We supply hill farms and forestry contractors, who need to move fencing, seed and tools to places that no vehicle reaches. We want a folding six-rotor cargo drone that they can bring on a small trailer.

1. It carries 20 kg on a sling and lets go by radio. A load 500 mm wide and 220 mm high must fit beneath it on the ground.
2. It hovers for 20 minutes with that load and lands with a fifth of its charge left.
3. It runs on the packs that our customers already charge: 14 cells, 51.8 V, 33 Ah, 165 A continuous, 330 A for 10 s, 6.7 kg, 104 mm wide, 258 mm long and 118 mm high, with handle and socket on one end. Packs are changed without tools.
4. Ready to fly but without cargo, it weighs at most 45 kg, so that two people can lift it.
5. In gusts it can call up at least twice its loaded weight in thrust for a few seconds.
6. With rotors turning it stays within a 3.2 m circle.
7. Folded, it stands within a 1.45 m circle and under 1 m high. One person folds it without tools or loose fasteners.
8. A steadied camera sees ahead, straight down, and 120 degrees to each side.
9. It works in dust and light rain, and survives a level 3 g landing with its load.
10. We expect to sell 150 a year, as a mid-priced product: cost matters, but a breakdown on a hillside matters more.
11. The maker is a machining and sheet-metal shop. It can't lay up composites, and can pay for only a handful of moulds.

**Design reasoning**

I start with mass, because everything else hangs on it. My budget is 38 kg ready to fly. Adding up the pieces with all their leads comes nearer 41 kg, which the first aircraft must settle on a scale, so I size for 61 kg with cargo, or 598 N.

**Packs, propellers and the two circles**

I estimate 135 A in hover at 61 kg with 36-inch propellers. Two packs in parallel hold 66 Ah, and 66 x 0.8 / 135 gives 0.39 h, or 23 minutes. Hover power goes with weight to the power 1.5, so one pack would draw about 113 A and last 14 minutes. A third pack would bring even the budget to 44.7 kg, and the 41 kg to 47.7, over the limit.

The propeller is bracketed from both sides. For the same thrust, power goes inversely with diameter: 30-inch propellers would draw 162 A and miss the 20 minutes. At 42 inches, with 51 mm between tips, the swept circle grows to 3.3 m. At 36 inches (914 mm) the motors stand 965 mm from the centre and from each other, the tips pass 51 mm apart, and the circle is 2.84 m.

Each rotor hovers at about 4.3 N m and 2,270 r/min. I choose a direct-drive outrunner rated 6 N m, with 11.4 N m at peak for an estimated 265 N of thrust. There is no reducer to wear. Six give 1,590 N, 2.7 times the loaded weight. That takes 540 A, or 270 A a pack, so the flight controller cuts the sum back to 230 A after ten seconds.

The motor's 12 mm shaft runs in two sealed 6001 bearings. It is of hardened 420 stainless, because forward flight bends it once a turn. Its shoulder has a rounded undercut.

**Arms that fold and still don't nod**

Fixed arms would measure about 2.1 m across the lamps, so they must fold. Folding down would leave the lamps some 160 mm above the ground, where they get knocked as the aircraft is lifted. I fold sideways about vertical pins 467 mm out. A 90 degree fold still measures 1.54 m; at 110 degrees, with the blades laid back along the arms, it is 1.27 m.

At full thrust the fold carries 265 N x 498 mm = 132 N m. A pin and fork alone won't do: 0.2 mm of play over an 18 mm tongue lets the motor nod by 5.5 mm. So the 6 mm pin only guides. Flat faces meet when the arm is straight, and a sleeve acts as a union nut that draws them together with a 52 x 4 trapezoidal thread, coarse enough for grit. At its thinnest ring, 56 mm outside and 52.5 inside, the sleeve sees 34 MPa. It comes free after four turns, slides back and stays on the arm. An O-ring is meant to keep it from unwinding; a vibration test under thrust must prove that before release.

The arm tubes are 40 x 1.5 mm in 6061-T6, since composites are out. At the mouth of the root, 763 mm from the motor, the moment is 202 N m; over 1,683 mm3 that is 120 MPa. A 30 mm tube of the same wall would reach 222 MPa, too close to yield.

Six milled roots stand between two 3 mm plates. The moment of 220 N m at each root's dowels becomes a couple of 4.1 kN across the 53 mm between the plates' mid-planes. A single 6 mm plate, as heavy as both, would have to take the moment in bending: over a root's width of 70 mm that is about 520 MPa, far beyond yield. Dowels through plate, root and tube wall take that shear and clock the arm.

**Legs, load and packs in one frame**

Four 25 mm legs lean out 21 degrees on to two skids. Two cross rails carry the cargo plate, with a bought servo release beneath it. Its lowest point is 257 mm above the ground, and the legs leave about 590 mm at a height of 220 mm.

In a level 3 g landing each leg takes 449 N. At the battery bay's bolt hole, 206 mm inboard of the skid, that is 92 N m and about 200 MPa, against some 275 MPa for 6061-T6. This ignores the help of the rails. The skids are 7075-T6, because a nose-down landing loads their tips.

The bay hangs between the legs. A pack slides in between tapered guides and drops behind a 4 mm sill; foam in roof and door holds it. The main leads swing out of open notches in the roof, so only the door and a plug are undone. A loose thumb screw would soon be lost in the grass, so this one stays in the roof, kept by a clip below its nut. When it is tight, its 8 mm boss sits in a hole in the door's lip and takes the door's pull. Six turns lift it 4.8 mm, and the lip slides out past the 5 mm shank through a slot. The lip rises 2.2 mm on its way out, and the boss then stands 3.6 mm up.

**What 150 a year allows**

Plates are cut by laser, the bay is cut and folded, tubes are sawn and drilled, and most fittings are turned or milled: none of these needs a costly tool. The pod clamps are sawn from an extrusion, which takes a die. I spend moulds where shape demands them: two for the blades, left and right in PPS-GF40, one for the lamp domes, and a simple forming tool for the ASA canopy. The gimbal's bodies are sintered in PA12.

The camera hangs on three hollow-shaft motors of 0.04 N m. A 0.1 kg head that is 10 mm out of balance asks 0.01 N m. Soft damper balls put the mount at about 14 Hz, below the rotors' 38 Hz in hover. Stops just past each range keep the leads from being wound up.

**Leads, assembly and service**

Four 16 mm2 leads rise to a heavy-copper board in the hub. Six keyed plugs feed pairs that run inside the tubes and through a 15 mm way in each fold, in a spiral wrap, with slack in the inner tube. Each speed controller sits potted in a box under its motor, and the motor plugs into it as the lid goes down.

The bay is built first, then the gear round it, then the hub on top. Folds and pods are made up aside and slid on to the arms. Electronics are tested before the propellers go on. Six screws free the canopy, and four free a propeller.

**Check against the brief**

1. Cargo: the room beneath is met, with about 590 mm between the legs and 257 mm under the release. The release gives 200 N against an estimated 120 to 140 N of drag at 20 kg; to be tested.
2. Hover: 23 minutes by estimate; to be tested in flight.
3. Packs: met. The bay leaves 105 x 259 mm for each pack's 104 x 258. Hover takes 68 A from each, of 165 allowed, and full thrust 270 A, of 330 for ten seconds; no tool is needed. The door's thumb screw stays in the roof.
4. Mass: not shown yet. The pieces add up to about 41 kg against the 45 allowed, without the fuses, catches and camera bracket still to come, so the finished aircraft has to be weighed.
5. Thrust: 2.7 times the weight for ten seconds; to be tested on a stand.
6. Swept circle: met, 2.84 m.
7. Folded: the size is met, 1.27 m across and 0.86 m high, and no tool is needed. The arms have to be brought in together, each behind the next, so folding by one person is to be tested. Nothing latches them in the folded position, so they need a strap on the road, a loose fastener: missed.
8. Camera: the gimbal turns 150 degrees to each side and 90 down, but legs cross the picture at about 100 and 127 degrees to each side, and a load that reaches more than 130 mm forward of the hook hides the ground straight below. A load 500 mm square, turned on its sling, reaches 354 mm at its corners: missed.
9. Weather: the rotors' bearings are sealed and their speed controllers potted, but the hub is only roofed, not sealed; to be tested. Landing: the legs hold on paper; a drop test must prove the joints. A 4 g landing on two skid tips would put about 485 MPa in the skids, close to yield.
10. Price: not costed; parts and shop hours have to be priced before release. Breakdowns: no verdict yet; the lives of bearings, folds and release have to be worked out, and flight with one rotor stopped tried.
11. Maker: met, with three injection moulds, one forming tool, one extrusion die and no lay-up.

Other hazards are still open. The arms have no fuses of their own and rely on those in the packs. There is no stop button: the radio disarms the motors and the battery plugs isolate them. The blade roots have the thinnest fatigue margin, an estimated 42 to 51 MPa alternating against about 60, so they go on a spin rig first.

Next steps, none of them in the model that follows yet; all five hold up its release:

1. Fuse each arm's pair at the hub's board; the fuse must pass 90 A and still save the lead.
2. Work out thicker blade roots before the moulds are cut: 60 / 51 leaves only 1.2 against a thrown blade.
3. Give the pilot a stop button with its own radio link to the speed controllers, as the plugs lie under the rotors.
4. Build a catch into each fold to hold the arm in, and test it on a rough track.
5. Move the camera at least 240 mm forward, 224 for the load's corner and the rest for the lens, and work out its bracket. From there the front legs stand at about 140 degrees, outside the 120 asked for.

design.py (build123d, millimetres) builds the pieces and their assembly, and ends with product, the parts list, where each made piece names the folder of its shop programs. Its other words: bodies: what moves as one, the first standing still; joins: how the copies of a body hold; joints: a tree, each at 0 in the pose drawn; stops: copies that meet at the end of a range; cables: drawn only; order: each copy with the way it comes from, and how far; show: about six seconds of the product at work; carries: the load of its use; yearly: how many are made in a year; spec: the ratings, loads, sizes and flows of such a product; drives: what moves each axis; tools: tool points with their payload; balances: it walks, flies, swims or balances. Part 1 of 3:

FILE: design.py
"""Heavy-lift folding hexacopter for 20 kg of cargo. +y is forward; arm 1 points along +x."""
import math

from build123d import *


# ---- Layout
ARMS = 6
ROTOR_R = 965  # hub centre to motor axis
ARM_Z = 735  # height of the arm axes
PHASE = (93, 155, 22, 84, 157, 32)  # where each propeller stands, from +x
TUBE_D, TUBE_WALL = 40, 1.5
TUBE_FIT = 0.2  # play of a drawn tube in its socket, and room for the glue
SLIT = 2
PITCH = {2.5: 0.45, 3: 0.5, 4: 0.7, 5: 0.8, 6: 1, 8: 1.25}  # ISO metric coarse
CLEAR = {2.5: 2.9, 3: 3.4, 4: 4.5, 5: 5.5, 6: 6.6, 8: 8.2}
SINK = {3: 6.8, 4: 9}  # countersinks for ISO 10642
CLINCH = {4: (5.4, 7.9), 5: (6.4, 8.7)}  # shank and body of the self-clinching nuts
RIVET_HOLE, RIVET_GRIP = 4.1, 4.2
TAPPING_PILOT = 2.3  # for 2.9 screws in plastics


def grid(xs, ys):
    return [(x, y) for x in xs for y in ys]


def both(v):
    return (-v, v)


def polar(r, angle):
    return (r * math.cos(math.radians(angle)), r * math.sin(math.radians(angle)))


# ---- Hub
ROOT_AT, ROOT_L, ROOT_W, ROOT_H, ROOT_EDGE = 112, 56, 70, 50, 3
FLARE_L, NOSE_D, NOSE_FLAT = 34, 43, 2
ROOT_STOP, ROOT_WAY = 4, 34  # shoulder for the tube, and the way for the leads
ROOT_SCREWS, ROOT_THREAD = grid((10, 38), both(28)), 9.5
ROOT_CELL, ROOT_CELL_Y, ROOT_CELL_DEPTH = (9, 18), 27.5, 38
ROOT_PIN_X, ROOT_PIN_L = 24, 12  # a dowel through each plate, the root and the tube's wall clocks the arm and takes the 4 kN of shear at full thrust
PLATE_T = 3
HUB_BOTTOM, HUB_TOP = ARM_Z - ROOT_H / 2 - PLATE_T, ARM_Z + ROOT_H / 2 + PLATE_T
BOTTOM_PLATE, TOP_PLATE = (160, 162), (156, 156)  # to the sides at the arms, and between them
HATCH = 80
WINDOW, WINDOW_Y = (84, 92), -44  # way to the main terminals
HUB_WAYS, GROMMET_HOLE = [(74, -43), (-74, 43), (0, 84)], 20
POST_H, PDB_POST_H = 8, 15
PDB_R, PDB_T, PDB_POSTS = 64, 3, grid(both(52), both(30))
PDB_Z = HUB_BOTTOM + PLATE_T + PDB_POST_H
TERMINAL_PITCH, TERMINAL_Y = 19, -8
TERMINALS = [(i * TERMINAL_PITCH, TERMINAL_Y) for i in (-1.5, -0.5, 0.5, 1.5)]
POLES = "-+-+"  # the packs are alike and lie the same way round, so both plugs have minus on the same side
LUG_L, LUG_PALM, LUG_T, LUG_D, LUG_BARREL, MAIN_LEAD_D = 24, 12, 2, 7.5, 11, 8.5  # for 16 mm2
LUG_BUSH, LUG_BUSH_HOLE = (14, 8), 8.4  # soldered in; the screw ends short of the board, and clamps metal only
LUG_WASHER = (6.4, 12, 1.2)
LUG_SEAT = PDB_Z - LUG_BUSH[1]
COVER, COVER_Y, COVER_T = (116, 60), -24, 2  # guards the live terminals
COVER_RIB, COVER_RIB_Y = (2, 42, 15), -23  # parts the lugs and keeps them from turning
COVER_SCREWS, OPEN_POSTS = PDB_POSTS[0::2], PDB_POSTS[1::2]
XT90_R, XT90, XT90_PINS, XT90_PLUG = 42, (24.6, 20.8, 10.5), 10.9, 14  # Amass XT90
DECK, DECK_T, DECK_POSTS = 140, 2, grid(both(64), both(64))
DECK_SLOT, DECK_SLOT_X = (12, 56), 38
DECK_Z = HUB_TOP + POST_H
CONTROLLER, POWER_UNIT, RECEIVER = (40, 54, 16), (54, 30, 14), (52, 32, 13)
UNIT_Y, RTK, RTK_X = 50, (22, 44, 12), -57
FEED_PADS = [(3.5 - DECK_SLOT_X, y) for y in (-19, -23.2)]  # plus and minus for the power module

# ---- Canopy
CANOPY_WALL, CANOPY_EDGE = 2, 5
SKIRT_Z, RIM_Z, SKIRT, SKIRT_DRAFT, LIP = 708, 785, (163, 165), 3.7, 2.5
DECK_SLOPE, DECK_RISE = 8, 11
NOTCH_W = ROOT_W + 2
RIDGE_Z, RIDGE_FLAT, RIDGE_SIDE, GABLE = 816, 40, 87, 14
RIDGE_FRONT, RIDGE_BROW, RIDGE_REAR, RIDGE_TAIL = 102, 45, 104, 40
NOSE_Z, NOSE_SLOPE = 806, 26
BLOCK, BLOCK_Y, BLOCK_SCREWS, BLOCK_SCREW_Y = (56, 14), 149, (-20, 0, 20), 156
BLOCK_X = 4  # both blocks lie to one side, so that the canopy goes on nose forward only
INSERT_D, INSERT_L = 4, 6

# ---- Arm and its fold
FOLD_AT, FOLD_ANGLE = 467, 110
PIN_Y, PIN_D, PIN_L = 14, 6, 30
PIN_SEAT, PIN_SLIP, PIN_EYE = 5.98, 6.03, 6.1  # tight, located, and free in the tongue, so that the faces and the sleeve take the flight load
KNUCKLE_R, KNUCKLE_ROOM, KNUCKLE_FILLET, TONGUE, TONGUE_PLAY = 6.5, 10, 3, 18, 0.2
FOLD_WEB, FOLD_WAY, WAY_BEVEL = 17, 15, 1.5
SOCKET_D, FIXED_L, FOLDING_L = 45, 93, 62
# The sleeve is a union nut: its shoulder bears behind the fixed half's collar, and its thread draws the folding half against the stop face
LOCK_D, LOCK_PITCH, LOCK_TURNS = 52, 4, 12  # a stub trapezoidal thread, which bears grit and daily use
LOCK_MEAN, LOCK_CORE, LOCK_ROOT, LOCK_FLANK, LOCK_PLAY = 51, 49.9, 52.3, 15, 0.3  # core and root are the sleeve's
LOCK_THREAD, LOCK_RELIEF, RELIEF_D = (6, 22), (2, 8), 52.5
SEAT_D, SEAT_PLAY, COLLAR_X = 49.7, 0.08, -17
SLEEVE_X, SLEEVE_D, SLEEVE_BORE, RIM, BEAD = (-24, 24), 56, 45.2, (60, 6), (58, 3)
LOCK_RING, LOCK_GROOVE = (45, 2), (48.4, 2.6)  # an O-ring in the shoulder, squeezed 15%, keeps the sleeve from unwinding
LOCK_RING_X = (SLEEVE_X[0] + COLLAR_X) / 2
FLUTES, FLUTE_D, FLUTE_DEPTH, FLUTE_X = 12, 20, 1, (-19, 1)
RING_WALL, RING_W, RING_X = 2, 8, (-93, 41)
EAR_W, EAR_H = 14, 8
FOLD_RIVETS, FOLD_SLITS = (-79, 54), (12, 24)
TUBE_END = 19  # past the motor axis
INNER_AT, OUTER_AT = ROOT_AT + ROOT_STOP, FOLD_AT + FOLD_WEB
INNER_L, OUTER_L = FOLD_AT - FOLD_WEB - INNER_AT, ROTOR_R + TUBE_END - OUTER_AT

# ---- Pod, from the point where the motor axis meets the arm axis
CLAMP_X, LUG_X, LUG_W, LUG_Z = (-43, 55), (-32, 40), 16, -36
LUG_LIP = (20, 2)
SADDLE_W, SADDLE_Z = 48, (18, 24)
SADDLE_SCREWS = grid((-32, 36), both(19.5))
PINCH_X, PINCH_Z = (-4, 24), -29.5
POD_RIVET_X, DOME_SCREW_X = -5, 47
SIDE_SLOTS, SIDE_SLOT_Y = (-24, 26), 16
LEAD_X, LEAD_D = 31, 16
BOX_X, BOX_W, BOX_TOP, BOX_WALL, BOX_FLOOR, BOX_EDGE = (-82, 54), 56, 37, 3, 4, 4
BOX_WAIST, BOX_WIDE_X, POCKET_R = 36, (-39, 44), 3.2  # the room narrows where the screws stand
# The lid is a tray 10 deep, screwed down close round the motor: full thrust lifts it 0.05
LID_SCREWS, LID_H, LID_T, LID_THREAD = grid((-78, -50, 50), both(24)), 10, 5, 7.5
LID_PINS, LID_PIN, LID_PIN_SEAT, LID_PIN_SLIP = grid([-43.5], both(23)), (3, 10), 2.98, 3.03
BUMP_L, BUMP_W, BUMP_TOP, BUMP_BEVEL, BUMP_ROOM_R = 27, 38, 60, 2, 4.2
PHASE_X, PHASE_SLOT, PHASE_D, PHASE_LEADS = -37, (10, 29), 4.5, (-9, 0, 9)
BULLET_D, BULLET_L, BULLET_COLLAR = 5.5, 10, (7.5, 1)  # the motor plugs into its controller as the lid goes down
ESC_X, ESC_W, ESC_T, CAPACITOR = (-76, 40), 42, 7, (14, 20)
LID_CEILING, MOTOR_Z = BOX_TOP + LID_H - LID_T, BOX_TOP + LID_H
MOTOR_SCREWS = [polar(22, 45 + 90 * i) for i in range(4)]
BASE_D, SPIGOT_D, SPIGOT_H, POST_D = 54, 34, 1.5, 36
BEARING, BEARING_SEAT, BEARING_Z, BEARING_LAND = (12, 28, 8), 27.99, (52, 70), 25  # 6001-2RS with C3 play, in an M7 seat
JOURNAL = 12.005  # k5, ground
UNDERCUT_R, UNDERCUT_DEPTH, UNDERCUT_W, UNDERCUT_RAMP = 0.6, 0.3, 2.5, 15  # DIN 509 E 0.6 x 0.3 at the journal's shoulder
SPACER = (12.2, 16, BEARING_Z[1] - BEARING_Z[0] - BEARING[2])  # the force that presses the shaft in passes from inner ring to inner ring
STATOR_D, STATOR_Z, STATOR_H, SLOTS, COIL, COIL_END = 96, 56, 20, 36, (33, 45), 4
BELL_D, BELL_Z, BELL_WALL, MAGNETS, MAGNET = 104, (50, 82), 1.5, 42, (2, 6, 22)
MOTOR_TOP, CAP_WALL, CAP_SPIGOT = 93, 3, 4
VENTS, VENT_D, VENT_DEPTH, VENT_Z = 18, 16, 5, (85.5, 89.5)
FLANGE_D, FLANGE_Z, PILOT_D, PILOT_H, SHAFT_COLLAR, SHAFT_END = 38, (82, 90), 14, 4, 16, 49
CIRCLIP_GROOVE = (11.5, 1.1)  # DIN 471 12 x 1
PROP_SCREWS, CAP_SCREWS = [[polar(15.5, first + 90 * i) for i in range(4)] for first in (45, 0)]  # the cap's own screws lie under the hub
DOME_D, DOME_FLANGE, DOME_H, DOME_WALL, DOME_SPIGOT, LENS_D = 46, 4, 22, 2.5, 14, 28
DOME_RIBS, DOME_RIB_W = 8, (2, 1.5)
DOME_INSERT_L, DOME_INSERT_R = 3, 19.7
TAB_W, TAB_Z, TAB_BACK = 22, (-25, -38), 11
LAMP_D, LAMP_T, LAMP_SEAT, LAMP_PADS = 32, 1.6, 2, grid(both(2.1), [10])

# ---- Propeller, 36 x 19
HUB_D, HUB_T, JAW_W, JAW_Z, PIVOT_X = 82, 5, 30, 105, 37
WASHER, EYE_R, EYE_T, SHANK_L, TOP_PLATE_T = (11.4, 28, 1), 15, 8, 27, 6
PROP_SINK, PLATE_BOSS = (7.5, 4), 44  # the four screws lie flush
BUSH_D, EYE_HOLE, EYE_PLAY = 11, 11.3, 0.3  # the screw clamps a bush
DRAG_RING = (20, 2.5)  # an O-ring in the eye, squeezed 16%, gives the blade its friction
BLOCK_TOP = JAW_Z + 2 * WASHER[2] + EYE_T + EYE_PLAY
BLADE_Z = BLOCK_TOP - WASHER[2] - EYE_T / 2
BLADE_FOLD = 90
# from the pivot, leading edge, trailing edge, rise, blade angle, thickness; the neck rises as thrust and spin pull it, so it hardly bends
BLADE = [(SHANK_L, 14.9, -14.9, 0, 0, 4.4), (44, 18.5, -23, 1.1, 9, 4.4), (62, 22, -33, 2, 17, 4.4), (100, 27, -45, 3.5, 21, 4.4), (150, 26, -42, 5, 19, 4.4),
         (210, 23, -36, 6.5, 16, 4.4), (270, 19, -31, 8, 14, 4.1), (330, 15, -26, 9.5, 12, 3.5), (375, 12, -22, 10.5, 11, 2.8),
         (402, 7, -20, 11, 10, 2.3), (420, -4, -18, 11.5, 10, 2)]
BLADE_LAND, CAMBER, FULLNESS = 1, 0.035, 0.6  # a full section is stiff in torsion: flutter lies above 5,000 r/min
EYE_RIM, EYE_BOSS, EYE_WEB = 2.2, DRAG_RING[0], 4.4  # the eye carries 3.9 kN at full thrust, and is cored no more than the mould needs
SHANK_RIM, BOSS_FILLET = 4, 1.2  # forward flight bends the root once a turn
GATE_FLAT = 0.6  # keeps the stub of the gate clear of the hub

# ---- Landing gear; places on a leg are measured down from the hub
LEG_D, LEG_WALL, LEG_LEAN, LEG_Y = 25, 1.5, 21, 68
SKID_D, SKID_L, SKID_X, FOOT_D, FOOT_BORE, FOOT_L = 20, 600, 385, 40, 19, 202
SKID_WALL = 2.5  # in 7075, a skid's tip bears 4 g of a tilted touchdown at full load
COS, TAN = math.cos(math.radians(LEG_LEAN)), math.tan(math.radians(LEG_LEAN))


def leg_x(z):
    return SKID_X - (z - FOOT_D / 2) * TAN


def down_leg(z):
    return (HUB_BOTTOM - z) / COS


FITTING_W = 29
LEG_START, LEG_L = 16, 706
SOCKET_L, SOCKET_OD, SOCKET_BOLT, SOCKET_PAD = 44, 32, 32, (-26, 17, 14)
SOCKET_SCREWS, SOCKET_THREAD = grid((-20, 3), both(10)), 9
SKID_AT = down_leg(FOOT_D / 2)
TEE_L, TEE_BOLT = 45, 30
RAIL_Z, RAIL_D, RAIL_END = 314, 20, 20
RAIL_L = round(2 * (leg_x(RAIL_Z) - RAIL_END))
RAIL_TEE_D, RAIL_TEE_L, RAIL_BALL, RAIL_BOLT = 24, 50, 33, 41
CARGO, CARGO_T, CARGO_CLAMP_X, CARGO_SCREW = (176, 184), 3, 70, 16
CARGO_CLAMP = (8, 44, 32)
CARGO_Z = RAIL_Z + CARGO_CLAMP[2] / 2
RELEASE, RELEASE_SCREWS, RELEASE_LEAD = (30, 84, 38), grid([0], both(20)), (-6, -34)
RELEASE_PIN_Z, RELEASE_STROKE = -64, 16

# ---- Battery bay; its sides lie parallel to the legs
BAY_Z, BAY_Y, BAY_GAP, HOOD_T, FLOOR_T = (533, 664), 150, 24, 1.5, 2.5
FLOOR_Y, FLOOR_FLANGE = 148, 26
COLLAR_AT, COLLAR_SPAN, COLLAR_FOOT = down_leg(556), (-18, 6), 14
LATCH_Y, LATCH_W, LATCH_L = -136, 50, 26
LATCH_SCREW, LATCH_NUT, LATCH_TURNS = 15.6, 6, 6
LATCH_BOSS, LATCH_HOLE = (8, 1.2), 8.3  # the boss locks the door's lip; once it is lifted, the lip slides off past the shank
LATCH_CLIP, LATCH_CLIP_Z = (4, 9.3, 0.7), -2 * HOOD_T - LATCH_NUT - LATCH_TURNS * PITCH[5]  # meets the nut when the screw is open, and keeps it in the roof
DOOR_GAP, DOOR_CORNER, DOOR_SWING = 1.5, 3, 235
HINGE_X, HINGE, KNUCKLE_D, LEAF_HOLE, HINGE_PITCH = 100, (40, 20, 1.1), 4.6, 11.3, 12
PACK, PACK_X, PACK_Y, PACK_PLAY = (104, 258, 118), 58.5, 6.5, 0.5
PACK_FRONT, PACK_BACK = PACK_Y + PACK[1] / 2, PACK_Y - PACK[1] / 2
HANDLE, HANDLE_BAR, HANDLE_Z = (88, 26, 12), 6, 589
PLUG, PLUG_Z, PLUG_PINS = (40, 22, 34), 620, 20  # QS12
NOTCH, NOTCH_R, TRIM = (38, 30), 10, (2, 3, 2)  # the main leads swing out of open notches, whose edge trim stays in the roof
GUIDE, GUIDE_SCREW, GUIDE_TAPER = (12, 220, 10), 80, (5, 14)
STOP_Y = PACK_FRONT + PACK_PLAY + GUIDE[0] / 2  # a fourth guide lies across the packs' front
SILL, SILL_RAMP, SILL_TILT = (220, 16, 4), (7, 3), 1  # a pack drops in behind it, and is lifted over it by its handle
SILL_Y = PACK_BACK - PACK_PLAY
SILL_SCREWS = grid((-60, 0, 60), [SILL_Y - 5])
PAD, PAD_RAMP, PAD_Y = (160, 40, 12), (12, 6), 30  # polyurethane foam of 8 kPa, squeezed by a quarter
DOOR_PAD, DOOR_PAD_Z = (200, 34, 14), 549  # the same foam, across both packs
FLOOR_WAY, GUIDE_WAY = 12, (7.5, 10)  # the middle guide keeps the release's lead off the floor's edge, and its plug passes both
ANTENNA_X, ANTENNA = 147, (10, 160)


def bay_x(z, inset=0):
    return leg_x(z) - (BAY_GAP + inset) / COS


# ---- Masts
MAST_AT, HELIX_AT, MAST_CLAMP_W, MAST_BOSS = 285, 362, 14, 30
MAST_D, MAST_H, STUD_L = 13, 53, 9
MAST_SPIGOT, MAST_PLAY, MAST_SCREW_Z, MAST_SCREW_HOLE = 9, 0.05, 4, 3.2  # a cross screw at each end clocks the compass
PUCK, PUCK_NECK, HELIX = (66, 18), (14, 10), (24, 55)

# ---- Gimbal, from the point where the yaw and roll axes meet; the camera looks along +x
GIMBAL_Y, GIMBAL_Z = 112, 402
MOUNT_W, MOUNT_T, MOUNT_H, MOUNT_WALL, MOUNT_FOOT = 88, 2, 36, 21, 36
MOUNT_SCREWS = grid(both(32), both(30))
BUFFERS, BUFFER_D, BUFFER_H, BUFFER_END = grid(both(34), both(12)), 14, 10, 9  # the gimbal hangs on them at 14 Hz, under the rotors' 38
GIMBAL_BASE, BASE_WALL, FLANGE_T = (86, 52, 22), 2.5, 4
BASE_TOP = BAY_Z[0] - MOUNT_H - BUFFER_H - GIMBAL_Z
SERVO_D, SERVO_STATOR, SERVO_L, SERVO_WAY, SERVO_SCREW = 30, 7, 16, 6, 10
ROLL_X, CAMERA_X, BALL_D, BALL_W = -34, 18, 68, 50
YAW_ARM_W, YOKE_H, SHELL_WALL = 12, 14, 2
YAW_RANGE, ROLL_RANGE, PITCH_RANGE = [-60, 240], [-30, 30], [-10, 90]
YAW_STOP = (9, 7)  # a tab under the base stops the yaw arm just past each end of its range, so that the lead can't be wound up
STOP_R = (16, 20)  # in roll and pitch a finger along the motor meets two ears on the next link
STOP_FINGER, STOP_EAR, STOP_OVERRUN = 30, 20, 5  # degrees: their widths, and the free way past each end of a range
ROLL_FINGER, PITCH_FINGER = 90, 180  # degrees round each motor, clear of its leads
SHELL_SCREWS, LENS_HOLE, PIVOT_D = [(-14, -19), (-14, 19)], 26, 4
GIMBAL_LEAD, GIMBAL_WAY, GIMBAL_BOARD = (-20, 0), 7, (60, 16, 6)
GIMBAL_NOTCH = 5  # open below, so that the lead is laid in with its plug on
GIMBAL_BOARD_Z, GIMBAL_BOARD_SCREWS = -13, grid(both(26), both(5))

LOW = (Align.CENTER, Align.CENTER, Align.MIN)
HIGH = (Align.CENTER, Align.CENTER, Align.MAX)
FROM_X = (Align.MIN, Align.CENTER, Align.CENTER)


# ======== Features; holes go down from the current locations
def bore(d, depth):
    Cylinder(d / 2, depth, align=HIGH, mode=Mode.SUBTRACT)


def tapped(m, depth):
    bore(m, depth)
    bore(m - PITCH[m], depth + 3 * PITCH[m])


def countersunk(m, depth):
    bore(CLEAR[m], depth)
    Cone(CLEAR[m] / 2, SINK[m] / 2, (SINK[m] - CLEAR[m]) / 2, align=HIGH, mode=Mode.SUBTRACT)


def across(d, length):
    """A hole along y through the current locations."""
    Cylinder(d / 2, length, rotation=(90, 0, 0), mode=Mode.SUBTRACT)


def at(points, z):
    return Locations(*[(x, y, z) for x, y in points])


def outline(points, plane=Plane.XY, radius=0):
    with BuildSketch(plane) as sketch:
        with BuildLine():
            Polyline(*points, close=True)
        make_face()
        if radius:
            fillet(sketch.vertices(), radius)
    return sketch.sketch


def turned(profile):
    """Revolves (radius, z) points about z."""
    revolve(outline(profile, Plane.XZ), axis=Axis.Z)


def turned_x(profile):
    """Revolves (x, radius) points about x."""
    revolve(outline(profile), axis=Axis.X)


def twelve(at_arms, between):
    """Corners of the hub's twelve-sided plan."""
    half = 2 * between - math.sqrt(3) * at_arms
    return [tuple(Vector(at_arms, y).rotate(Axis.Z, 60 * k))[:2] for k in range(ARMS) for y in both(half)]


def bent(line, t, plane):
    """Section of a sheet along its middle line, with an inner bend radius of one thickness."""
    with BuildSketch(plane) as section:
        with BuildLine() as middle:
            FilletPolyline(*line, radius=1.5 * t)
        trace(middle.line, line_width=t)
    return section.sketch


def round_arms(points):
    return [tuple(Vector(x, y).rotate(Axis.Z, 60 * k))[:2] for k in range(ARMS) for x, y in points]


PLATE_SCREWS = round_arms([(ROOT_AT + x, y) for x, y in ROOT_SCREWS])
LEG_SCREWS = [(s * (leg_x(HUB_BOTTOM) + x), leg + y) for s in (1, -1) for leg in both(LEG_Y) for x, y in SOCKET_SCREWS]
ROOT_PINS = round_arms([(ROOT_AT + ROOT_PIN_X, 0)])
CANOPY_SCREWS = [(BLOCK_X + s * x, s * BLOCK_SCREW_Y) for s in (1, -1) for x in BLOCK_SCREWS]
CARGO_SCREWS = [(x, y + d) for x in both(CARGO_CLAMP_X) for y in both(LEG_Y) for d in both(CARGO_SCREW)]
GUIDE_X = (-2 * PACK_X, 0, 2 * PACK_X)
GUIDE_SCREWS = grid(GUIDE_X, both(GUIDE_SCREW)) + grid(both(GUIDE_SCREW), [STOP_Y])
HINGE_Y, HINGE_Z = -BAY_Y - DOOR_GAP - HOOD_T - KNUCKLE_D / 2, BAY_Z[0] - KNUCKLE_D / 2
HINGE_SCREWS = [x + d for x in both(HINGE_X) for d in both(HINGE_PITCH)]
FLOOR_SUNK = [(x, GIMBAL_Y + y) for x, y in MOUNT_SCREWS] + [(x, HINGE_Y + LEAF_HOLE) for x in HINGE_SCREWS]


def on_leg(side, y, down):
    """x points outward from the leg, z up along it."""
    return Pos(0, y, HUB_BOTTOM) * Rot(0, 0, 90 - 90 * side) * Pos(leg_x(HUB_BOTTOM), 0, 0) * Rot(0, -LEG_LEAN, 0) * Pos(0, 0, -down)


LEGS = grid((1, -1), both(LEG_Y))
COLLAR_HOLES = [Pos(0, 0, -BAY_Z[0]) * on_leg(s, y, COLLAR_AT) * Pos(-BAY_GAP, 0, 0) * Rot(0, 90, 0) for s, y in LEGS]


# ======== Hub
def make_arm_root():
    with BuildPart() as root:
        with BuildSketch(Plane.YZ):
            RectangleRounded(ROOT_W, ROOT_H, ROOT_EDGE)
        extrude(amount=ROOT_L)
        with BuildSketch(Plane.YZ.offset(ROOT_L)):
            RectangleRounded(ROOT_W, ROOT_H, ROOT_EDGE)
        with BuildSketch(Plane.YZ.offset(ROOT_L + FLARE_L)):
            RectangleRounded(NOSE_D, NOSE_D, (NOSE_D - NOSE_FLAT) / 2)
        loft(ruled=True)
        r, end = (TUBE_D + TUBE_FIT) / 2, ROOT_L + FLARE_L
        way = [(0, 0), (0, ROOT_WAY / 2 + 0.5), (0.5, ROOT_WAY / 2), (ROOT_STOP, ROOT_WAY / 2), (ROOT_STOP, r), (end - 0.5, r), (end, r + 0.5), (end, 0)]
        revolve(outline(way), axis=Axis.X, mode=Mode.SUBTRACT)
        with BuildSketch(Plane.YZ):
            with Locations((ROOT_CELL_Y, 0), (-ROOT_CELL_Y, 0)):
                SlotOverall(ROOT_CELL[1], ROOT_CELL[0], rotation=90)
        extrude(amount=ROOT_CELL_DEPTH, mode=Mode.SUBTRACT)
        for turn in (0, 180):
            with Locations(Rot(turn, 0, 0)), at(ROOT_SCREWS, ROOT_H / 2):
                tapped(4, ROOT_THREAD)
        with Locations((ROOT_PIN_X, 0, ROOT_H / 2)):
            bore(PIN_SEAT, ROOT_H)
    return root.part


def make_bottom_plate():
    with BuildPart() as plate:
        extrude(outline(twelve(*BOTTOM_PLATE), radius=6), amount=PLATE_T)
        with BuildSketch():
            with Locations((0, WINDOW_Y)):
                RectangleRounded(*WINDOW, 12)
        extrude(amount=PLATE_T, mode=Mode.SUBTRACT)
        for holes, d in ((PLATE_SCREWS + LEG_SCREWS, CLEAR[4]), (ROOT_PINS, PIN_SLIP), (PDB_POSTS + CANOPY_SCREWS, CLEAR[3]), (HUB_WAYS, GROMMET_HOLE)):
            with at(holes, PLATE_T):
                bore(d, PLATE_T)
    return plate.part


def make_top_plate():
    with BuildPart() as plate:
        extrude(outline(twelve(*TOP_PLATE), radius=6), amount=PLATE_T)
        with BuildSketch() as openings:
            RegularPolygon(HATCH, 6, major_radius=False, rotation=30)
            fillet(openings.vertices(), 12)
            with Locations((BLOCK_X, BLOCK_Y + 8), (BLOCK_X, -BLOCK_Y - 8)):
                RectangleRounded(BLOCK[0] + 6, 20, 4)  # the canopy's blocks pass here
        extrude(amount=PLATE_T, mode=Mode.SUBTRACT)
        for holes, d in ((PLATE_SCREWS, CLEAR[4]), (ROOT_PINS, PIN_SLIP), (DECK_POSTS, CLEAR[3])):
            with at(holes, PLATE_T):
                bore(d, PLATE_T)
    return plate.part


def make_deck():
    with BuildPart() as deck:
        with BuildSketch():
            RectangleRounded(DECK, DECK, 6)
            with Locations((DECK_SLOT_X, 0), (-DECK_SLOT_X, 0)):
                SlotOverall(DECK_SLOT[1], DECK_SLOT[0], rotation=90, mode=Mode.SUBTRACT)
        extrude(amount=DECK_T)
        with at(DECK_POSTS, DECK_T):
            bore(CLEAR[3], DECK_T)
    return deck.part


def make_terminal_cover():
    with BuildPart() as cover:
        with BuildSketch(), Locations((0, COVER_Y)):
            RectangleRounded(*COVER, 6)
        extrude(amount=COVER_T)
        with at(grid([i * TERMINAL_PITCH for i in range(-2, 3)], [COVER_RIB_Y]), COVER_T):
            Box(*COVER_RIB, align=LOW)
        with at(COVER_SCREWS, COVER_T):
            bore(CLEAR[3], COVER_T)
    return cover.part


def make_distribution_board():
    with BuildPart() as board:
        with BuildSketch():
            RegularPolygon(PDB_R, 6, major_radius=False, rotation=30)
        extrude(amount=PDB_T)
        for holes, d in ((PDB_POSTS, 3.2), (TERMINALS, LUG_BUSH_HOLE), (round_arms(grid([XT90_R], both(XT90_PINS / 2))), 3.8)):
            with at(holes, PDB_T):
                bore(d, PDB_T)
    return board.part


def facet(x, z, slope, turn):
    """Cuts along a face of the canopy that falls outward at slope through (x, z), turned about the hub, less the radius of its edges."""
    normal = Vector(math.sin(math.radians(slope)), 0, math.cos(math.radians(slope))).rotate(Axis.Z, turn)
    split(bisect_by=Plane(Vector(x, 0, z).rotate(Axis.Z, turn) - normal * CANOPY_EDGE, z_dir=normal), keep=Keep.BOTTOM)


def canopy_body(wall):
    """The canopy as a solid, wall inside its outer skin: a drafted skirt under a shallow deck, a gabled ridge and a lower nose."""
    lean = (RIM_Z - SKIRT_Z) * math.tan(math.radians(SKIRT_DRAFT))
    rim = [SKIRT[k % 2] - lean for k in range(12)]
    foot, sunk = SKIRT_Z - 10, RIM_Z - 5
    with BuildPart() as skirt:
        with Locations((0, 0, foot)):
            Box(400, 400, RIM_Z + DECK_RISE - CANOPY_EDGE - foot, align=LOW)
        for k in range(12):
            facet(rim[k], RIM_Z, 90 - SKIRT_DRAFT, 30 * k)
            facet(rim[k], RIM_Z, DECK_SLOPE, 30 * k)
        offset(amount=CANOPY_EDGE - wall)
        split(bisect_by=Plane.XY.offset(SKIRT_Z - wall))
    with BuildPart() as ridge:
        with Locations((0, 0, sunk)):
            Box(400, 400, RIDGE_Z - CANOPY_EDGE - sunk, align=LOW)
        for turn in (0, 180):
            facet(RIDGE_FLAT, RIDGE_Z, GABLE, turn)
            facet(RIDGE_SIDE, RIM_Z + 8, 65, turn)
        facet(RIDGE_BROW, RIDGE_Z, 5, 90)
        facet(RIDGE_FRONT, NOSE_Z, 60, 90)
        facet(RIDGE_REAR, RIDGE_Z, RIDGE_TAIL, 270)
        for k in (8, 10):
            facet(rim[k] - 7, RIM_Z, 70, 30 * k)
        offset(amount=CANOPY_EDGE - wall)
    with BuildPart() as nose:
        with Locations((0, 130, sunk)):
            Box(400, 120, NOSE_Z - CANOPY_EDGE - sunk, align=LOW)
        for turn in (0, 180):
            facet(RIDGE_FLAT, NOSE_Z, GABLE + 2, turn)
            facet(RIDGE_SIDE - 5, RIM_Z + 8, 65, turn)
        for k in (2, 3, 4):
            facet(rim[k] - 10, RIM_Z + 3, NOSE_SLOPE, 30 * k)
            facet(rim[k] - 7, RIM_Z, 80, 30 * k)
        offset(amount=CANOPY_EDGE - wall)
    with BuildPart() as body:
        add([skirt.part, ridge.part, nose.part])
    return body.part


def make_canopy():
    with BuildPart() as canopy:
        add(canopy_body(0))
        extrude(outline(twelve(SKIRT[0] + LIP, SKIRT[1] + LIP), Plane.XY.offset(SKIRT_Z), CANOPY_EDGE + LIP), amount=CANOPY_WALL)
        add(canopy_body(CANOPY_WALL), mode=Mode.SUBTRACT)
        with Locations((0, 0, ARM_Z + ROOT_H / 2 + 0.5)), PolarLocations(SKIRT[0], ARMS):
            Box(20, NOTCH_W, ROOT_H + 10, align=HIGH, mode=Mode.SUBTRACT)
    return canopy.part


def block_face(z):
    """The skirt's inside, z above the bottom plate."""
    draft = math.radians(SKIRT_DRAFT)
    return SKIRT[1] - CANOPY_WALL / math.cos(draft) - (HUB_BOTTOM + PLATE_T + z - SKIRT_Z) * math.tan(draft) - BLOCK_SCREW_Y


def make_canopy_block():
    with BuildPart() as block:
        back = BLOCK_Y - BLOCK_SCREW_Y
        extrude(outline([(back, 0), (block_face(0), 0), (block_face(BLOCK[1]), BLOCK[1]), (back, BLOCK[1])], Plane.YZ), amount=BLOCK[0] / 2, both=True)
        with at(grid(BLOCK_SCREWS, [0]), BLOCK[1]):
            bore(INSERT_D, BLOCK[1])
    return block.part


# ======== Arm
def tube(d, wall, length, holes=(), hole_d=CLEAR[4], upright=False):
    """Along x from 0, with holes across it."""
    with BuildPart() as part:
        with BuildSketch(Plane.YZ):
            Circle(d / 2)
            Circle(d / 2 - wall, mode=Mode.SUBTRACT)
        extrude(amount=length)
        for x in holes:
            with Locations(Pos(x, 0, 0) * Rot(90 * upright, 0, 0)):
                across(hole_d, 2 * d)
    return part.part


INNER_HOLES, INNER_PIN = [FOLD_AT + FOLD_RIVETS[0] - INNER_AT], ROOT_PIN_X - ROOT_STOP
OUTER_HOLES = [FOLD_AT + FOLD_RIVETS[1] - OUTER_AT, ROTOR_R + POD_RIVET_X - OUTER_AT]


def make_inner_tube():
    with BuildPart() as part:
        add(tube(TUBE_D, TUBE_WALL, INNER_L, INNER_HOLES, RIVET_HOLE))
        with Locations((INNER_PIN, 0, TUBE_D)):
            bore(PIN_EYE, 2 * TUBE_D)
    return part.part


def make_outer_tube():
    return tube(TUBE_D, TUBE_WALL, OUTER_L, OUTER_HOLES, RIVET_HOLE)


def knuckle_waste(side):
    """What is milled off a hinge half that lies on that side of the joint: the flat face stops the arm straight, the bevel stops it folded."""
    bevel = polar(SEAT_D / 2, 90 - side * FOLD_ANGLE / 2)
    far = -side * SEAT_D / 2
    with BuildSketch(Plane.XY.offset(-SEAT_D)) as waste:
        add(outline([(0, PIN_Y), (bevel[0], PIN_Y + bevel[1]), (far, PIN_Y + bevel[1]), (far, -SEAT_D), (0, -SEAT_D)]))
        with Locations((0, PIN_Y)):
            Circle(KNUCKLE_R, mode=Mode.SUBTRACT)
        fillet(waste.vertices().sort_by_distance((0, PIN_Y, 0))[:2], KNUCKLE_FILLET)
    return waste.sketch


def fixed_half_profile():
    r, seat, hole, way = SOCKET_D / 2, (SEAT_D - SEAT_PLAY) / 2, (TUBE_D + TUBE_FIT) / 2, FOLD_WAY / 2
    return [(-FIXED_L, hole + 0.5), (-FIXED_L, r - 1), (-FIXED_L + 1, r), (COLLAR_X, r), (COLLAR_X, seat - 0.3), (COLLAR_X + 0.3, seat), (KNUCKLE_R, seat), (KNUCKLE_R, way),
            (WAY_BEVEL - FOLD_WEB, way), (-FOLD_WEB, way + WAY_BEVEL), (-FOLD_WEB, hole), (-FIXED_L + 0.5, hole)]


def make_fixed_half():
    with BuildPart() as half:
        turned_x(fixed_half_profile())
        extrude(knuckle_waste(-1), amount=2 * SEAT_D, mode=Mode.SUBTRACT)
        with BuildSketch(Plane.YZ), Locations((SEAT_D / 2, 0)):
            SlotCenterToCenter(SEAT_D, TONGUE + TONGUE_PLAY)
        extrude(amount=KNUCKLE_ROOM, both=True, mode=Mode.SUBTRACT)
        with Locations(Pos(-KNUCKLE_ROOM, 0, 0) * Rot(0, 90, 0)):
            Cone(FOLD_WAY / 2, FOLD_WAY / 2 + WAY_BEVEL, WAY_BEVEL, align=HIGH, mode=Mode.SUBTRACT)
        for turn in (0, 180):
            with Locations(Pos(0, PIN_Y, 0) * Rot(turn, 0, 0) * Pos(0, 0, SEAT_D)):
                bore(2 * KNUCKLE_ROOM, SEAT_D - PIN_L / 2)
        with Locations((0, PIN_Y, PIN_L / 2)):
            bore(PIN_SEAT, PIN_L)
        socket_cuts(-FIXED_L, FOLD_SLITS[0], FOLD_RIVETS[0])
    return half.part


def groove_width(d, inside):
    """Of the lock's thread at a diameter, in the sleeve or on the folding half."""
    return (LOCK_PITCH + LOCK_PLAY) / 2 + (LOCK_MEAN - d if inside else d - LOCK_MEAN) * math.tan(math.radians(LOCK_FLANK))


def lock_grooves(inside):
    """The thread's groove about z, turn by turn; the sleeve's lies half a pitch on, less the play that tightening takes up."""
    mouth, floor = (LOCK_CORE - 0.4, LOCK_ROOT) if inside else (LOCK_D + 0.4, SEAT_D)
    side = [(d / 2, groove_width(d, inside) / 2) for d in (mouth, floor)]
    with BuildPart() as turn:
        with BuildLine() as path:
            Helix(LOCK_PITCH, LOCK_PITCH, LOCK_MEAN / 2)
        sweep(outline(side + [(r, -z) for r, z in side[::-1]], Plane.XZ), path.line, is_frenet=True)
    first = LOCK_THREAD[0] - (LOCK_PLAY if inside else LOCK_PITCH) / 2
    return [Pos(0, 0, first + i * LOCK_PITCH) * turn.part for i in range((LOCK_THREAD[1] - LOCK_THREAD[0]) // LOCK_PITCH + 1)]


def folding_half_profile():
    r, seat, crest, hole, way = SOCKET_D / 2, (SEAT_D - SEAT_PLAY) / 2, LOCK_D / 2, (TUBE_D + TUBE_FIT) / 2, FOLD_WAY / 2
    a, b = LOCK_THREAD
    return [(-KNUCKLE_R, way), (-KNUCKLE_R, seat - 0.5), (0, seat - 0.5), (1, seat), (a - crest + seat, seat), (a, crest), (b - crest + seat, crest), (b, seat), (b, r),
            (FOLDING_L - 0.5, r), (FOLDING_L, r - 0.5), (FOLDING_L, hole + 0.5), (FOLDING_L - 0.5, hole), (FOLD_WEB, hole), (FOLD_WEB, way + WAY_BEVEL), (FOLD_WEB - WAY_BEVEL, way)]


def make_folding_half():
    with BuildPart() as half:
        turned_x(folding_half_profile())
        for groove in lock_grooves(False):
            add(Plane.YZ * groove, mode=Mode.SUBTRACT)
        extrude(knuckle_waste(1), amount=2 * SEAT_D, mode=Mode.SUBTRACT)
        for turn in (0, 180):
            with Locations(Pos(0, PIN_Y, 0) * Rot(turn, 0, 0) * Pos(0, 0, SEAT_D)):
                bore(2 * KNUCKLE_ROOM, SEAT_D - TONGUE / 2)
        with Locations((0, PIN_Y, TONGUE / 2)):
            bore(PIN_EYE, TONGUE)
        socket_cuts(FOLDING_L, FOLD_SLITS[1], FOLD_RIVETS[1])
    return half.part


def socket_cuts(mouth, slit, rivet):
    with Locations((rivet, 0, 0)):
        across(RIVET_HOLE, SLEEVE_D)
    with Locations((mouth, 0, -SOCKET_D / 2)):
        Box(2 * slit - SLIT, SLIT, 8, mode=Mode.SUBTRACT)
        with Locations((math.copysign(slit - SLIT / 2, -mouth), 0, 0)):
            Cylinder(SLIT / 2, 8, mode=Mode.SUBTRACT)


def sleeve_profile():
    """Its z is the fold's x, as it stands when locked."""
    r, rim, bead, seat, core, relief, neck, groove = [d / 2 for d in (SLEEVE_D, RIM[0], BEAD[0], SEAT_D, LOCK_CORE, RELIEF_D, SLEEVE_BORE, LOCK_GROOVE[0])]
    (back, front), (a, b), (c, d) = SLEEVE_X, LOCK_RELIEF, [LOCK_RING_X + x for x in both(LOCK_GROOVE[1] / 2)]
    return [(neck + 0.5, back), (bead - 1, back), (bead, back + 1), (bead, back + BEAD[1]), (r, back + BEAD[1]), (r, front - RIM[1]), (rim, front - RIM[1]), (rim, front - 1),
            (rim - 1, front), (relief, front), (core, front - relief + core), (core, b), (relief, b), (relief, a), (seat, a), (seat, COLLAR_X), (neck, COLLAR_X),
            (neck, d), (groove, d), (groove, c), (neck, c), (neck, back + 0.5)]


def make_lock_sleeve():
    with BuildPart() as sleeve:
        turned(sleeve_profile())
        for groove in lock_grooves(True):
            add(groove, mode=Mode.SUBTRACT)
        with Locations((0, 0, FLUTE_X[0])), PolarLocations(SLEEVE_D / 2 + FLUTE_D / 2 - FLUTE_DEPTH, FLUTES):
            Cylinder(FLUTE_D / 2, FLUTE_X[1] - FLUTE_X[0], align=LOW, mode=Mode.SUBTRACT)
    return sleeve.part


def ear_screw(d):
    """How far the pinch screw lies from the axis of a ring round d."""
    return d / 2 + RING_WALL + EAR_H / 2 - 0.5


def pinch_ring(d, width, boss=0):
    """A slit ring about z with two ears at -y, and a boss at +y if it carries a mast."""
    r = d / 2 + RING_WALL
    with BuildPart() as ring:
        with BuildSketch() as section:
            Circle(r)
            Rectangle(EAR_W, r + EAR_H, align=(Align.CENTER, Align.MAX))
            if boss:
                Rectangle(EAR_W, boss, align=(Align.CENTER, Align.MIN))
            fillet([v for v in section.vertices() if math.isclose(abs(v.X), EAR_W / 2) and abs(v.Y) < r], 2.1)
            Circle((d + TUBE_FIT) / 2, mode=Mode.SUBTRACT)
            Rectangle(SLIT + 1, r + EAR_H, align=(Align.CENTER, Align.MAX), mode=Mode.SUBTRACT)
        extrude(amount=width)
        with Locations(Pos(EAR_W / 2, -ear_screw(d), width / 2) * Rot(0, 90, 0)):
            bore(CLEAR[3], EAR_W / 2)
            bore(3, EAR_W)
    return ring.part


def make_clamp_ring():
    return pinch_ring(SOCKET_D, RING_W)


def make_antenna_clamp():
    with BuildPart() as clamp:
        add(pinch_ring(TUBE_D, MAST_CLAMP_W, MAST_BOSS))
        with Locations(Pos(0, MAST_BOSS, MAST_CLAMP_W / 2) * Rot(-90, 0, 0)):
            bore(6, MAST_BOSS)
    return clamp.part


def make_mast_clamp():
    with BuildPart() as clamp:
        add(pinch_ring(TUBE_D, MAST_CLAMP_W, MAST_BOSS))
        with Locations(Pos(0, MAST_BOSS, MAST_CLAMP_W / 2) * Rot(-90, 0, 0)):
            bore(MAST_SPIGOT, MAST_BOSS)
        with Locations(Pos(EAR_W / 2, MAST_BOSS - MAST_SCREW_Z, MAST_CLAMP_W / 2) * Rot(0, 90, 0)):
            bore(MAST_SCREW_HOLE, EAR_W / 2)
    return clamp.part


MAST_SCREWS = (-MAST_SCREW_Z, MAST_H + MAST_SCREW_Z)


def mast_profile():
    r, spigot, top = MAST_D / 2, (MAST_SPIGOT - MAST_PLAY) / 2, MAST_H + STUD_L
    return [(0, -STUD_L), (spigot - 0.5, -STUD_L), (spigot, 0.5 - STUD_L), (spigot, 0), (r, 0), (r, MAST_H), (spigot, MAST_H), (spigot, top - 0.5), (spigot - 0.5, top), (0, top)]


def make_mast():
    with BuildPart() as mast:
        turned(mast_profile())
        with Locations(*[(0, 0, z) for z in MAST_SCREWS]):
            across(3, MAST_D)
    return mast.part


# ======== Pod
def pod_clamp_section():
    with BuildSketch() as section:
        Circle(SOCKET_D / 2)
        Rectangle(LUG_W, -LUG_Z, align=(Align.CENTER, Align.MAX))
        with Locations((0, SADDLE_Z[0])):
            Rectangle(SADDLE_W, SADDLE_Z[1] - SADDLE_Z[0], align=(Align.CENTER, Align.MIN))
        fillet([v for v in section.vertices() if v.Y > LUG_Z + 1 and abs(v.Y) > 1], 1)
        with Locations((0, LUG_Z)):
            Rectangle(*LUG_LIP, align=(Align.CENTER, Align.MIN))
        Circle((TUBE_D + TUBE_FIT) / 2, mode=Mode.SUBTRACT)
        Rectangle(SLIT + 1, -LUG_Z, align=(Align.CENTER, Align.MAX), mode=Mode.SUBTRACT)
    return section.sketch


def make_pod_clamp():
    with BuildPart() as clamp:
        extrude(Plane.YZ.offset(CLAMP_X[0]) * pod_clamp_section(), amount=CLAMP_X[1] - CLAMP_X[0])
        for end, lug in zip(CLAMP_X, LUG_X):
            with Locations((end, 0, -SOCKET_D / 2)):
                Box(2 * abs(end - lug), 2 * LUG_W, -LUG_Z, align=HIGH, mode=Mode.SUBTRACT)
        with at(grid(SIDE_SLOTS, both(SIDE_SLOT_Y + 10)), 0):
            Box(SLIT, 20, 2 * SADDLE_Z[0] - 2, mode=Mode.SUBTRACT)  # the clamp is parted from the lamp's seat and from the collar
        with at(SADDLE_SCREWS, SADDLE_Z[1]):
            bore(4, SADDLE_Z[1] - SADDLE_Z[0])
        with Locations((LEAD_X, 0, SADDLE_Z[1])):
            bore(LEAD_D, SADDLE_Z[1])
        with Locations(*[Pos(x, LUG_W / 2, PINCH_Z) * Rot(-90, 0, 0) for x in PINCH_X]):
            bore(CLEAR[4], LUG_W / 2)
            bore(4, LUG_W)
        for x, d in ((POD_RIVET_X, RIVET_HOLE), (DOME_SCREW_X, CLEAR[3])):
            with Locations((x, 0, 0)):
                across(d, SADDLE_W)
    return clamp.part


BOX_L, BOX_MID = BOX_X[1] - BOX_X[0], sum(BOX_X) / 2
BUMP_MID = BOX_X[0] + BUMP_L / 2
ESC_Z = SADDLE_Z[1] + BOX_FLOOR


def box_room(z):
    """The plan of the room in the box and in its lid."""
    with BuildSketch(Plane.XY.offset(z)) as room:
        with Locations((BOX_MID, 0)):
            Rectangle(BOX_L - 2 * BOX_WALL, BOX_WAIST)
        with Locations((sum(BOX_WIDE_X) / 2, 0)):
            Rectangle(BOX_WIDE_X[1] - BOX_WIDE_X[0], BOX_W - 2 * BOX_WALL)
        fillet(room.vertices(), POCKET_R)
    return room.sketch


def make_controller_box():
    with BuildPart() as box:
        with BuildSketch(Plane.XY.offset(SADDLE_Z[1])), Locations((BOX_MID, 0)):
            RectangleRounded(BOX_L, BOX_W, BOX_EDGE)
        extrude(amount=BOX_TOP - SADDLE_Z[1])
        extrude(box_room(ESC_Z), amount=BOX_TOP, mode=Mode.SUBTRACT)
        with at(LID_SCREWS, BOX_TOP):
            tapped(3, LID_THREAD)
        with at(LID_PINS, BOX_TOP):
            bore(LID_PIN_SEAT, BOX_TOP - SADDLE_Z[1])
        with at(SADDLE_SCREWS, ESC_Z):
            countersunk(4, BOX_FLOOR)
        with Locations((LEAD_X, 0, ESC_Z)):
            bore(LEAD_D, BOX_FLOOR)
    return box.part


def make_controller_lid():
    with BuildPart() as lid:
        with BuildSketch(Plane.XY.offset(BOX_TOP)), Locations((BOX_MID, 0)):
            RectangleRounded(BOX_L, BOX_W, BOX_EDGE)
        extrude(amount=LID_H)
        extrude(box_room(BOX_TOP), amount=LID_H - LID_T, mode=Mode.SUBTRACT)
        with BuildSketch(Plane.XY.offset(MOTOR_Z)), Locations((BUMP_MID, 0)):
            RectangleRounded(BUMP_L, BUMP_W, BOX_EDGE)
        extrude(amount=BUMP_TOP - MOTOR_Z)
        chamfer(lid.edges().group_by(Axis.Z)[-1], BUMP_BEVEL)
        with BuildSketch(Plane.XY.offset(BOX_TOP)), Locations((BUMP_MID, 0)):
            RectangleRounded(BUMP_L - 2 * BOX_WALL, BUMP_W - 2 * BOX_WALL, BUMP_ROOM_R)  # room for the capacitors
        extrude(amount=BUMP_TOP - BOX_TOP - BOX_WALL, mode=Mode.SUBTRACT)
        with BuildSketch(Plane.XY.offset(LID_CEILING)), Locations((PHASE_X, 0)):
            SlotOverall(PHASE_SLOT[1], PHASE_SLOT[0], rotation=90)
        extrude(amount=LID_T, mode=Mode.SUBTRACT)
        with Locations((0, 0, MOTOR_Z)):
            bore(SPIGOT_D + 0.1, SPIGOT_H + 0.3)
        for holes, d in ((LID_SCREWS, CLEAR[3]), (LID_PINS, LID_PIN_SLIP), (MOTOR_SCREWS, CLEAR[4])):
            with at(holes, MOTOR_Z):
                bore(d, LID_H)
    return lid.part


def make_lead_bush():
    """Closes the lid's slot, and lets the phase plugs float into their sockets."""
    with BuildPart() as bush:
        with BuildSketch():
            SlotOverall(PHASE_SLOT[1], PHASE_SLOT[0], rotation=90)
        extrude(amount=LID_T)
        with at(grid([0], PHASE_LEADS), LID_T):
            bore(BULLET_D, LID_T)
    return bush.part


BASE_END = BEARING_Z[1] + BEARING[2]


def motor_base_profile():
    seat, land, post, spigot, r = BEARING_SEAT / 2, BEARING_LAND / 2, POST_D / 2, SPIGOT_D / 2, BASE_D / 2
    foot, shoulder = MOTOR_Z - SPIGOT_H, BEARING_Z[0] + BEARING[2]
    return [(seat + 0.5, foot), (spigot - 0.4, foot), (spigot, foot + 0.4), (spigot, MOTOR_Z), (r - 0.5, MOTOR_Z), (r, MOTOR_Z + 0.5), (r, STATOR_Z - 0.5),
            (r - 0.5, STATOR_Z), (post, STATOR_Z), (post, BASE_END - 0.8), (post - 0.8, BASE_END), (seat + 0.5, BASE_END), (seat, BASE_END - 0.5),
            (seat, BEARING_Z[1]), (land, BEARING_Z[1]), (land, shoulder), (seat, shoulder), (seat, foot + 0.5)]


def make_motor_base():
    with BuildPart() as base:
        turned(motor_base_profile())
        with at(MOTOR_SCREWS, STATOR_Z):
            bore(4, STATOR_Z - MOTOR_Z)
    return base.part

def undercut(stock=0):
    """Ramp and floor of the undercut, from a journal with so much stock on it."""
    r, start, run = JOURNAL / 2, BASE_END - UNDERCUT_W, 1 / math.tan(math.radians(UNDERCUT_RAMP))
    return [(r + stock, start - stock * run), (r - UNDERCUT_DEPTH, start + UNDERCUT_DEPTH * run), (r - UNDERCUT_DEPTH, BASE_END)]


def motor_shaft_profile():
    r, groove, collar, flange, pilot = JOURNAL / 2, CIRCLIP_GROOVE[0] / 2, SHAFT_COLLAR / 2, FLANGE_D / 2, PILOT_D / 2
    clip, top = BEARING_Z[0] - CIRCLIP_GROOVE[1], MOTOR_TOP + PILOT_H
    return [(0, SHAFT_END), (r - 0.5, SHAFT_END), (r, SHAFT_END + 0.5), (r, clip), (groove, clip), (groove, BEARING_Z[0]), (r, BEARING_Z[0]), *undercut(),
            (collar, BASE_END), (collar, FLANGE_Z[0]), (flange, FLANGE_Z[0]), (flange, FLANGE_Z[1]), (pilot, FLANGE_Z[1]), (pilot, top - 0.8), (pilot - 0.8, top), (0, top)]


def make_motor_shaft():
    with BuildPart() as shaft:
        turned(motor_shaft_profile())
        fillet(shaft.edges().sort_by_distance((0, 0, BASE_END)).filter_by(GeomType.CIRCLE)[0], UNDERCUT_R)
        for holes, m in ((PROP_SCREWS, 4), (CAP_SCREWS, 3)):
            with at(holes, FLANGE_Z[1]):
                bore(m, FLANGE_Z[1] - FLANGE_Z[0])
    return shaft.part


def make_bearing_spacer():
    return ring(*SPACER)


def rotor_cap_profile():
    r, pilot = BELL_D / 2, PILOT_D / 2 + 0.02
    spigot, inside, foot, ceiling = r - BELL_WALL - 0.03, r - CAP_WALL, BELL_Z[1] - CAP_SPIGOT, MOTOR_TOP - CAP_WALL
    return [(pilot + 0.4, ceiling), (inside, ceiling), (inside, foot), (spigot - 0.4, foot), (spigot, foot + 0.4),
            (spigot, BELL_Z[1]), (r, BELL_Z[1]), (r, MOTOR_TOP - 1), (r - 1, MOTOR_TOP), (pilot, MOTOR_TOP), (pilot, ceiling + 0.4)]


VENT_R = BELL_D / 2 + VENT_D / 2 - VENT_DEPTH


def make_rotor_cap():
    with BuildPart() as cap:
        turned(rotor_cap_profile())
        with Locations((0, 0, VENT_Z[1])), PolarLocations(VENT_R, VENTS):
            bore(VENT_D, VENT_Z[1] - VENT_Z[0])
        with at(PROP_SCREWS, MOTOR_TOP):
            bore(CLEAR[4], CAP_WALL)
        with at(CAP_SCREWS, MOTOR_TOP):
            countersunk(3, CAP_WALL)
    return cap.part


DOME_BORE = TUBE_D / 2 - 3.3


def dome_moulding():
    """About z, the lens at +z and the tab at -y."""
    spigot, body, draft = TUBE_D / 2, DOME_BORE + DOME_WALL, 0.25
    with BuildPart() as dome:
        with BuildSketch() as flange:
            Circle(DOME_D / 2)
            Rectangle(TAB_W, -TAB_Z[1], align=(Align.CENTER, Align.MAX))
            fillet([v for v in flange.vertices() if v.Y < -1], 3)
        extrude(amount=DOME_FLANGE, taper=2)
        with BuildSketch(), Locations((0, sum(TAB_Z) / 2)):
            RectangleRounded(TAB_W, TAB_Z[0] - TAB_Z[1], 3)
        extrude(amount=-TAB_BACK, taper=1.5)
        with BuildSketch(Plane.XY.offset(-TAB_BACK)), Locations((0, sum(TAB_Z) / 2)):
            RectangleRounded(TAB_W - 4.4, TAB_Z[0] - TAB_Z[1] - 4.4, 1.5)
        extrude(amount=TAB_BACK + DOME_FLANGE - DOME_WALL, taper=1.5, mode=Mode.SUBTRACT)
        turned([(0, -DOME_SPIGOT), (spigot - draft - 0.6, -DOME_SPIGOT), (spigot - draft, 0.6 - DOME_SPIGOT), (spigot, 0), (body - 0.6, DOME_FLANGE), (body - 1.2, DOME_H - 8),
                (LENS_D / 2, DOME_H - 2), (LENS_D / 2 - 5, DOME_H), (0, DOME_H)])
        ends = zip((DOME_FLANGE - 1, DOME_H - 9), (DOME_D / 2 - 1, body - 0.8), DOME_RIB_W)
        rib = loft([outline([(body - 2, -w / 2), (r, -w / 2), (r, w / 2), (body - 2, w / 2)], Plane.XY.offset(z)) for z, r, w in ends], ruled=True, mode=Mode.PRIVATE)
        with PolarLocations(0, DOME_RIBS, 180 / DOME_RIBS):
            add(rib)
        seat = LAMP_D / 2 - 0.7
        room = [(0, -DOME_SPIGOT), (DOME_BORE, -DOME_SPIGOT), (DOME_BORE - draft, LAMP_SEAT), (seat, LAMP_SEAT), (seat - draft, DOME_H - 9),
                (LENS_D / 2 - 1.8, DOME_H - 4), (LENS_D / 2 - 5.5, DOME_H - DOME_WALL), (0, DOME_H - DOME_WALL)]
        revolve(outline(room, Plane.XZ), axis=Axis.Z, mode=Mode.SUBTRACT)
    return dome.part


def make_lamp_dome():
    with BuildPart() as dome:
        add(dome_moulding())
        with Locations(Pos(0, 0, DOME_SCREW_X - CLAMP_X[1]) * Rot(0, 0, 90)):
            across(INSERT_D, DOME_D)
    return dome.part


def make_lamp_board():
    with BuildPart() as board:
        Cylinder(LAMP_D / 2, LAMP_T, align=LOW)
    return board.part


# ======== Propeller
JAW_L = 2 * PIVOT_X + JAW_W
STOP_L = 2 * (PIVOT_X - EYE_R - 0.05)  # the blades' shanks meet this block when folded


def make_propeller_hub():
    with BuildPart() as hub:
        with BuildSketch(Plane.XY.offset(MOTOR_TOP)) as foot:
            Circle(HUB_D / 2)
            SlotOverall(JAW_L, JAW_W)
            fillet([v for v in foot.vertices() if abs(v.Y) > 1], 6.5)
        extrude(amount=HUB_T)
        with BuildSketch(Plane.XY.offset(MOTOR_TOP)):
            SlotOverall(JAW_L, JAW_W)
        extrude(amount=JAW_Z - MOTOR_TOP)
        with Locations((0, 0, JAW_Z)):
            Box(STOP_L, JAW_W, BLOCK_TOP - JAW_Z, align=LOW)
        with Locations((0, 0, BLOCK_TOP)):
            bore(PILOT_D + 0.05, BLOCK_TOP - MOTOR_TOP)
        with at(PROP_SCREWS, BLOCK_TOP):
            bore(CLEAR[4], BLOCK_TOP - MOTOR_TOP)
        with at(grid(both(PIVOT_X), [0]), JAW_Z):
            bore(8, JAW_Z - MOTOR_TOP)
    return hub.part


def make_propeller_plate():
    with BuildPart() as plate:
        with BuildSketch() as plan:
            SlotOverall(JAW_L, JAW_W)
            Circle(PLATE_BOSS / 2)
            fillet([v for v in plan.vertices() if abs(v.Y) > 1 and abs(v.X) < PLATE_BOSS / 2], 10)
        extrude(amount=TOP_PLATE_T)
        chamfer(plate.edges().group_by(Axis.Z)[-1], 1)
        for holes, d in ((PROP_SCREWS, CLEAR[4]), (grid(both(PIVOT_X), [0]), CLEAR[8]), ([(0, 0)], PILOT_D)):
            with at(holes, TOP_PLATE_T):
                bore(d, TOP_PLATE_T)
        with at(PROP_SCREWS, TOP_PLATE_T):
            bore(*PROP_SINK)
    return plate.part


def make_blade_bush():
    return ring(CLEAR[8], BUSH_D, BLOCK_TOP - JAW_Z)


def make_friction_washer():
    return ring(*WASHER)


def camber_line(row, s):
    """A blade section's middle line, at a share s of the chord from the leading edge."""
    x, lead, trail, rise, angle, _ = row
    y = lead + (trail - lead) * s
    return Vector(x, y, rise + y * math.tan(math.radians(angle)) + 4 * s * (1 - s) * CAMBER * (lead - trail) * min(angle / 15, 1))


def aerofoil(row, land=BLADE_LAND):
    """A cambered section with a land on both edges."""
    halves = {s: (land + (row[5] - land) * (2.6 * math.sqrt(s) * (1 - s)) ** FULLNESS) / 2 for s in (0, 0.02, 0.08, 0.18, 0.32, 0.5, 0.7, 0.87, 1)}
    top, bottom = [[camber_line(row, s) + (0, 0, side * half) for s, half in halves.items()] for side in (1, -1)]
    steps = list(range(len(top)))
    return Face(Wire([Edge.make_spline(top, parameters=steps), Edge.make_line(top[-1], bottom[-1]),
                      Edge.make_spline(bottom[::-1], parameters=steps), Edge.make_line(bottom[0], top[0])]))


def make_blade_ccw():
    """The eye's rims run out into its web, and the web runs on into the blade without a step."""
    with BuildPart() as blade:
        with BuildSketch():
            Circle(EYE_R)
            Rectangle(2 * SHANK_L, 2 * EYE_R, align=(Align.MIN, Align.CENTER))
            with Locations((GATE_FLAT - EYE_R, 0)):
                Rectangle(EYE_R, EYE_R, align=(Align.MAX, Align.CENTER), mode=Mode.SUBTRACT)
        extrude(amount=EYE_T / 2, both=True, taper=1)
        side = [(-EYE_R, EYE_T / 2), (EYE_R, EYE_T / 2), (SHANK_L, EYE_WEB / 2)]
        extrude(outline(side + [(x, -z) for x, z in side[::-1]], Plane.XZ), amount=2 * EYE_R, both=True, mode=Mode.INTERSECT)
        with BuildSketch(Plane.XY.offset(EYE_T / 2)) as core:
            Circle(EYE_R - EYE_RIM)
            Rectangle(SHANK_L, 2 * (EYE_R - SHANK_RIM), align=(Align.MIN, Align.CENTER))
            Circle(EYE_BOSS / 2, mode=Mode.SUBTRACT)
        recess = extrude(core.sketch, amount=(EYE_WEB - EYE_T) / 2, mode=Mode.PRIVATE)
        recess = recess.fillet(BOSS_FILLET, recess.faces().sort_by(Axis.Z)[0].inner_wires()[0].edges())
        add([recess, recess.mirror(Plane.XY)], mode=Mode.SUBTRACT)
        loft([aerofoil(BLADE[0], EYE_WEB), *[aerofoil(row) for row in BLADE[1:]]])
        with Locations((0, 0, EYE_T / 2)):
            bore(EYE_HOLE, EYE_T)
    return blade.part


def make_blade_cw():
    with BuildPart() as blade:
        add(mirror(make_blade_ccw(), Plane.XZ, mode=Mode.PRIVATE))
    return blade.part


# ======== Landing gear
LEG_HOLES = [s - LEG_START for s in (SOCKET_BOLT, down_leg(RAIL_Z), SKID_AT - TEE_BOLT)]
RAIL_HOLES = [RAIL_L / 2 + x for x in both(leg_x(RAIL_Z) - RAIL_BOLT)]
SKID_HOLES = [SKID_L / 2 + y for y in both(LEG_Y)]
TEE_FLOOR = SKID_AT - LEG_START - LEG_L
RAIL_FLOOR = leg_x(RAIL_Z) - RAIL_L / 2


def make_leg():
    with BuildPart() as leg:
        add(tube(LEG_D, LEG_WALL, LEG_L, LEG_HOLES))
        with Locations((COLLAR_AT - LEG_START, 0, LEG_D)):
            bore(CLEAR[4], 2 * LEG_D)
    return leg.part


def make_skid():
    return tube(SKID_D, SKID_WALL, SKID_L, SKID_HOLES, upright=True)


def make_rail():
    return tube(RAIL_D, LEG_WALL, RAIL_L, RAIL_HOLES, upright=True)


def make_foot_sleeve():
    return tube(FOOT_D, (FOOT_D - FOOT_BORE) / 2, FOOT_L)
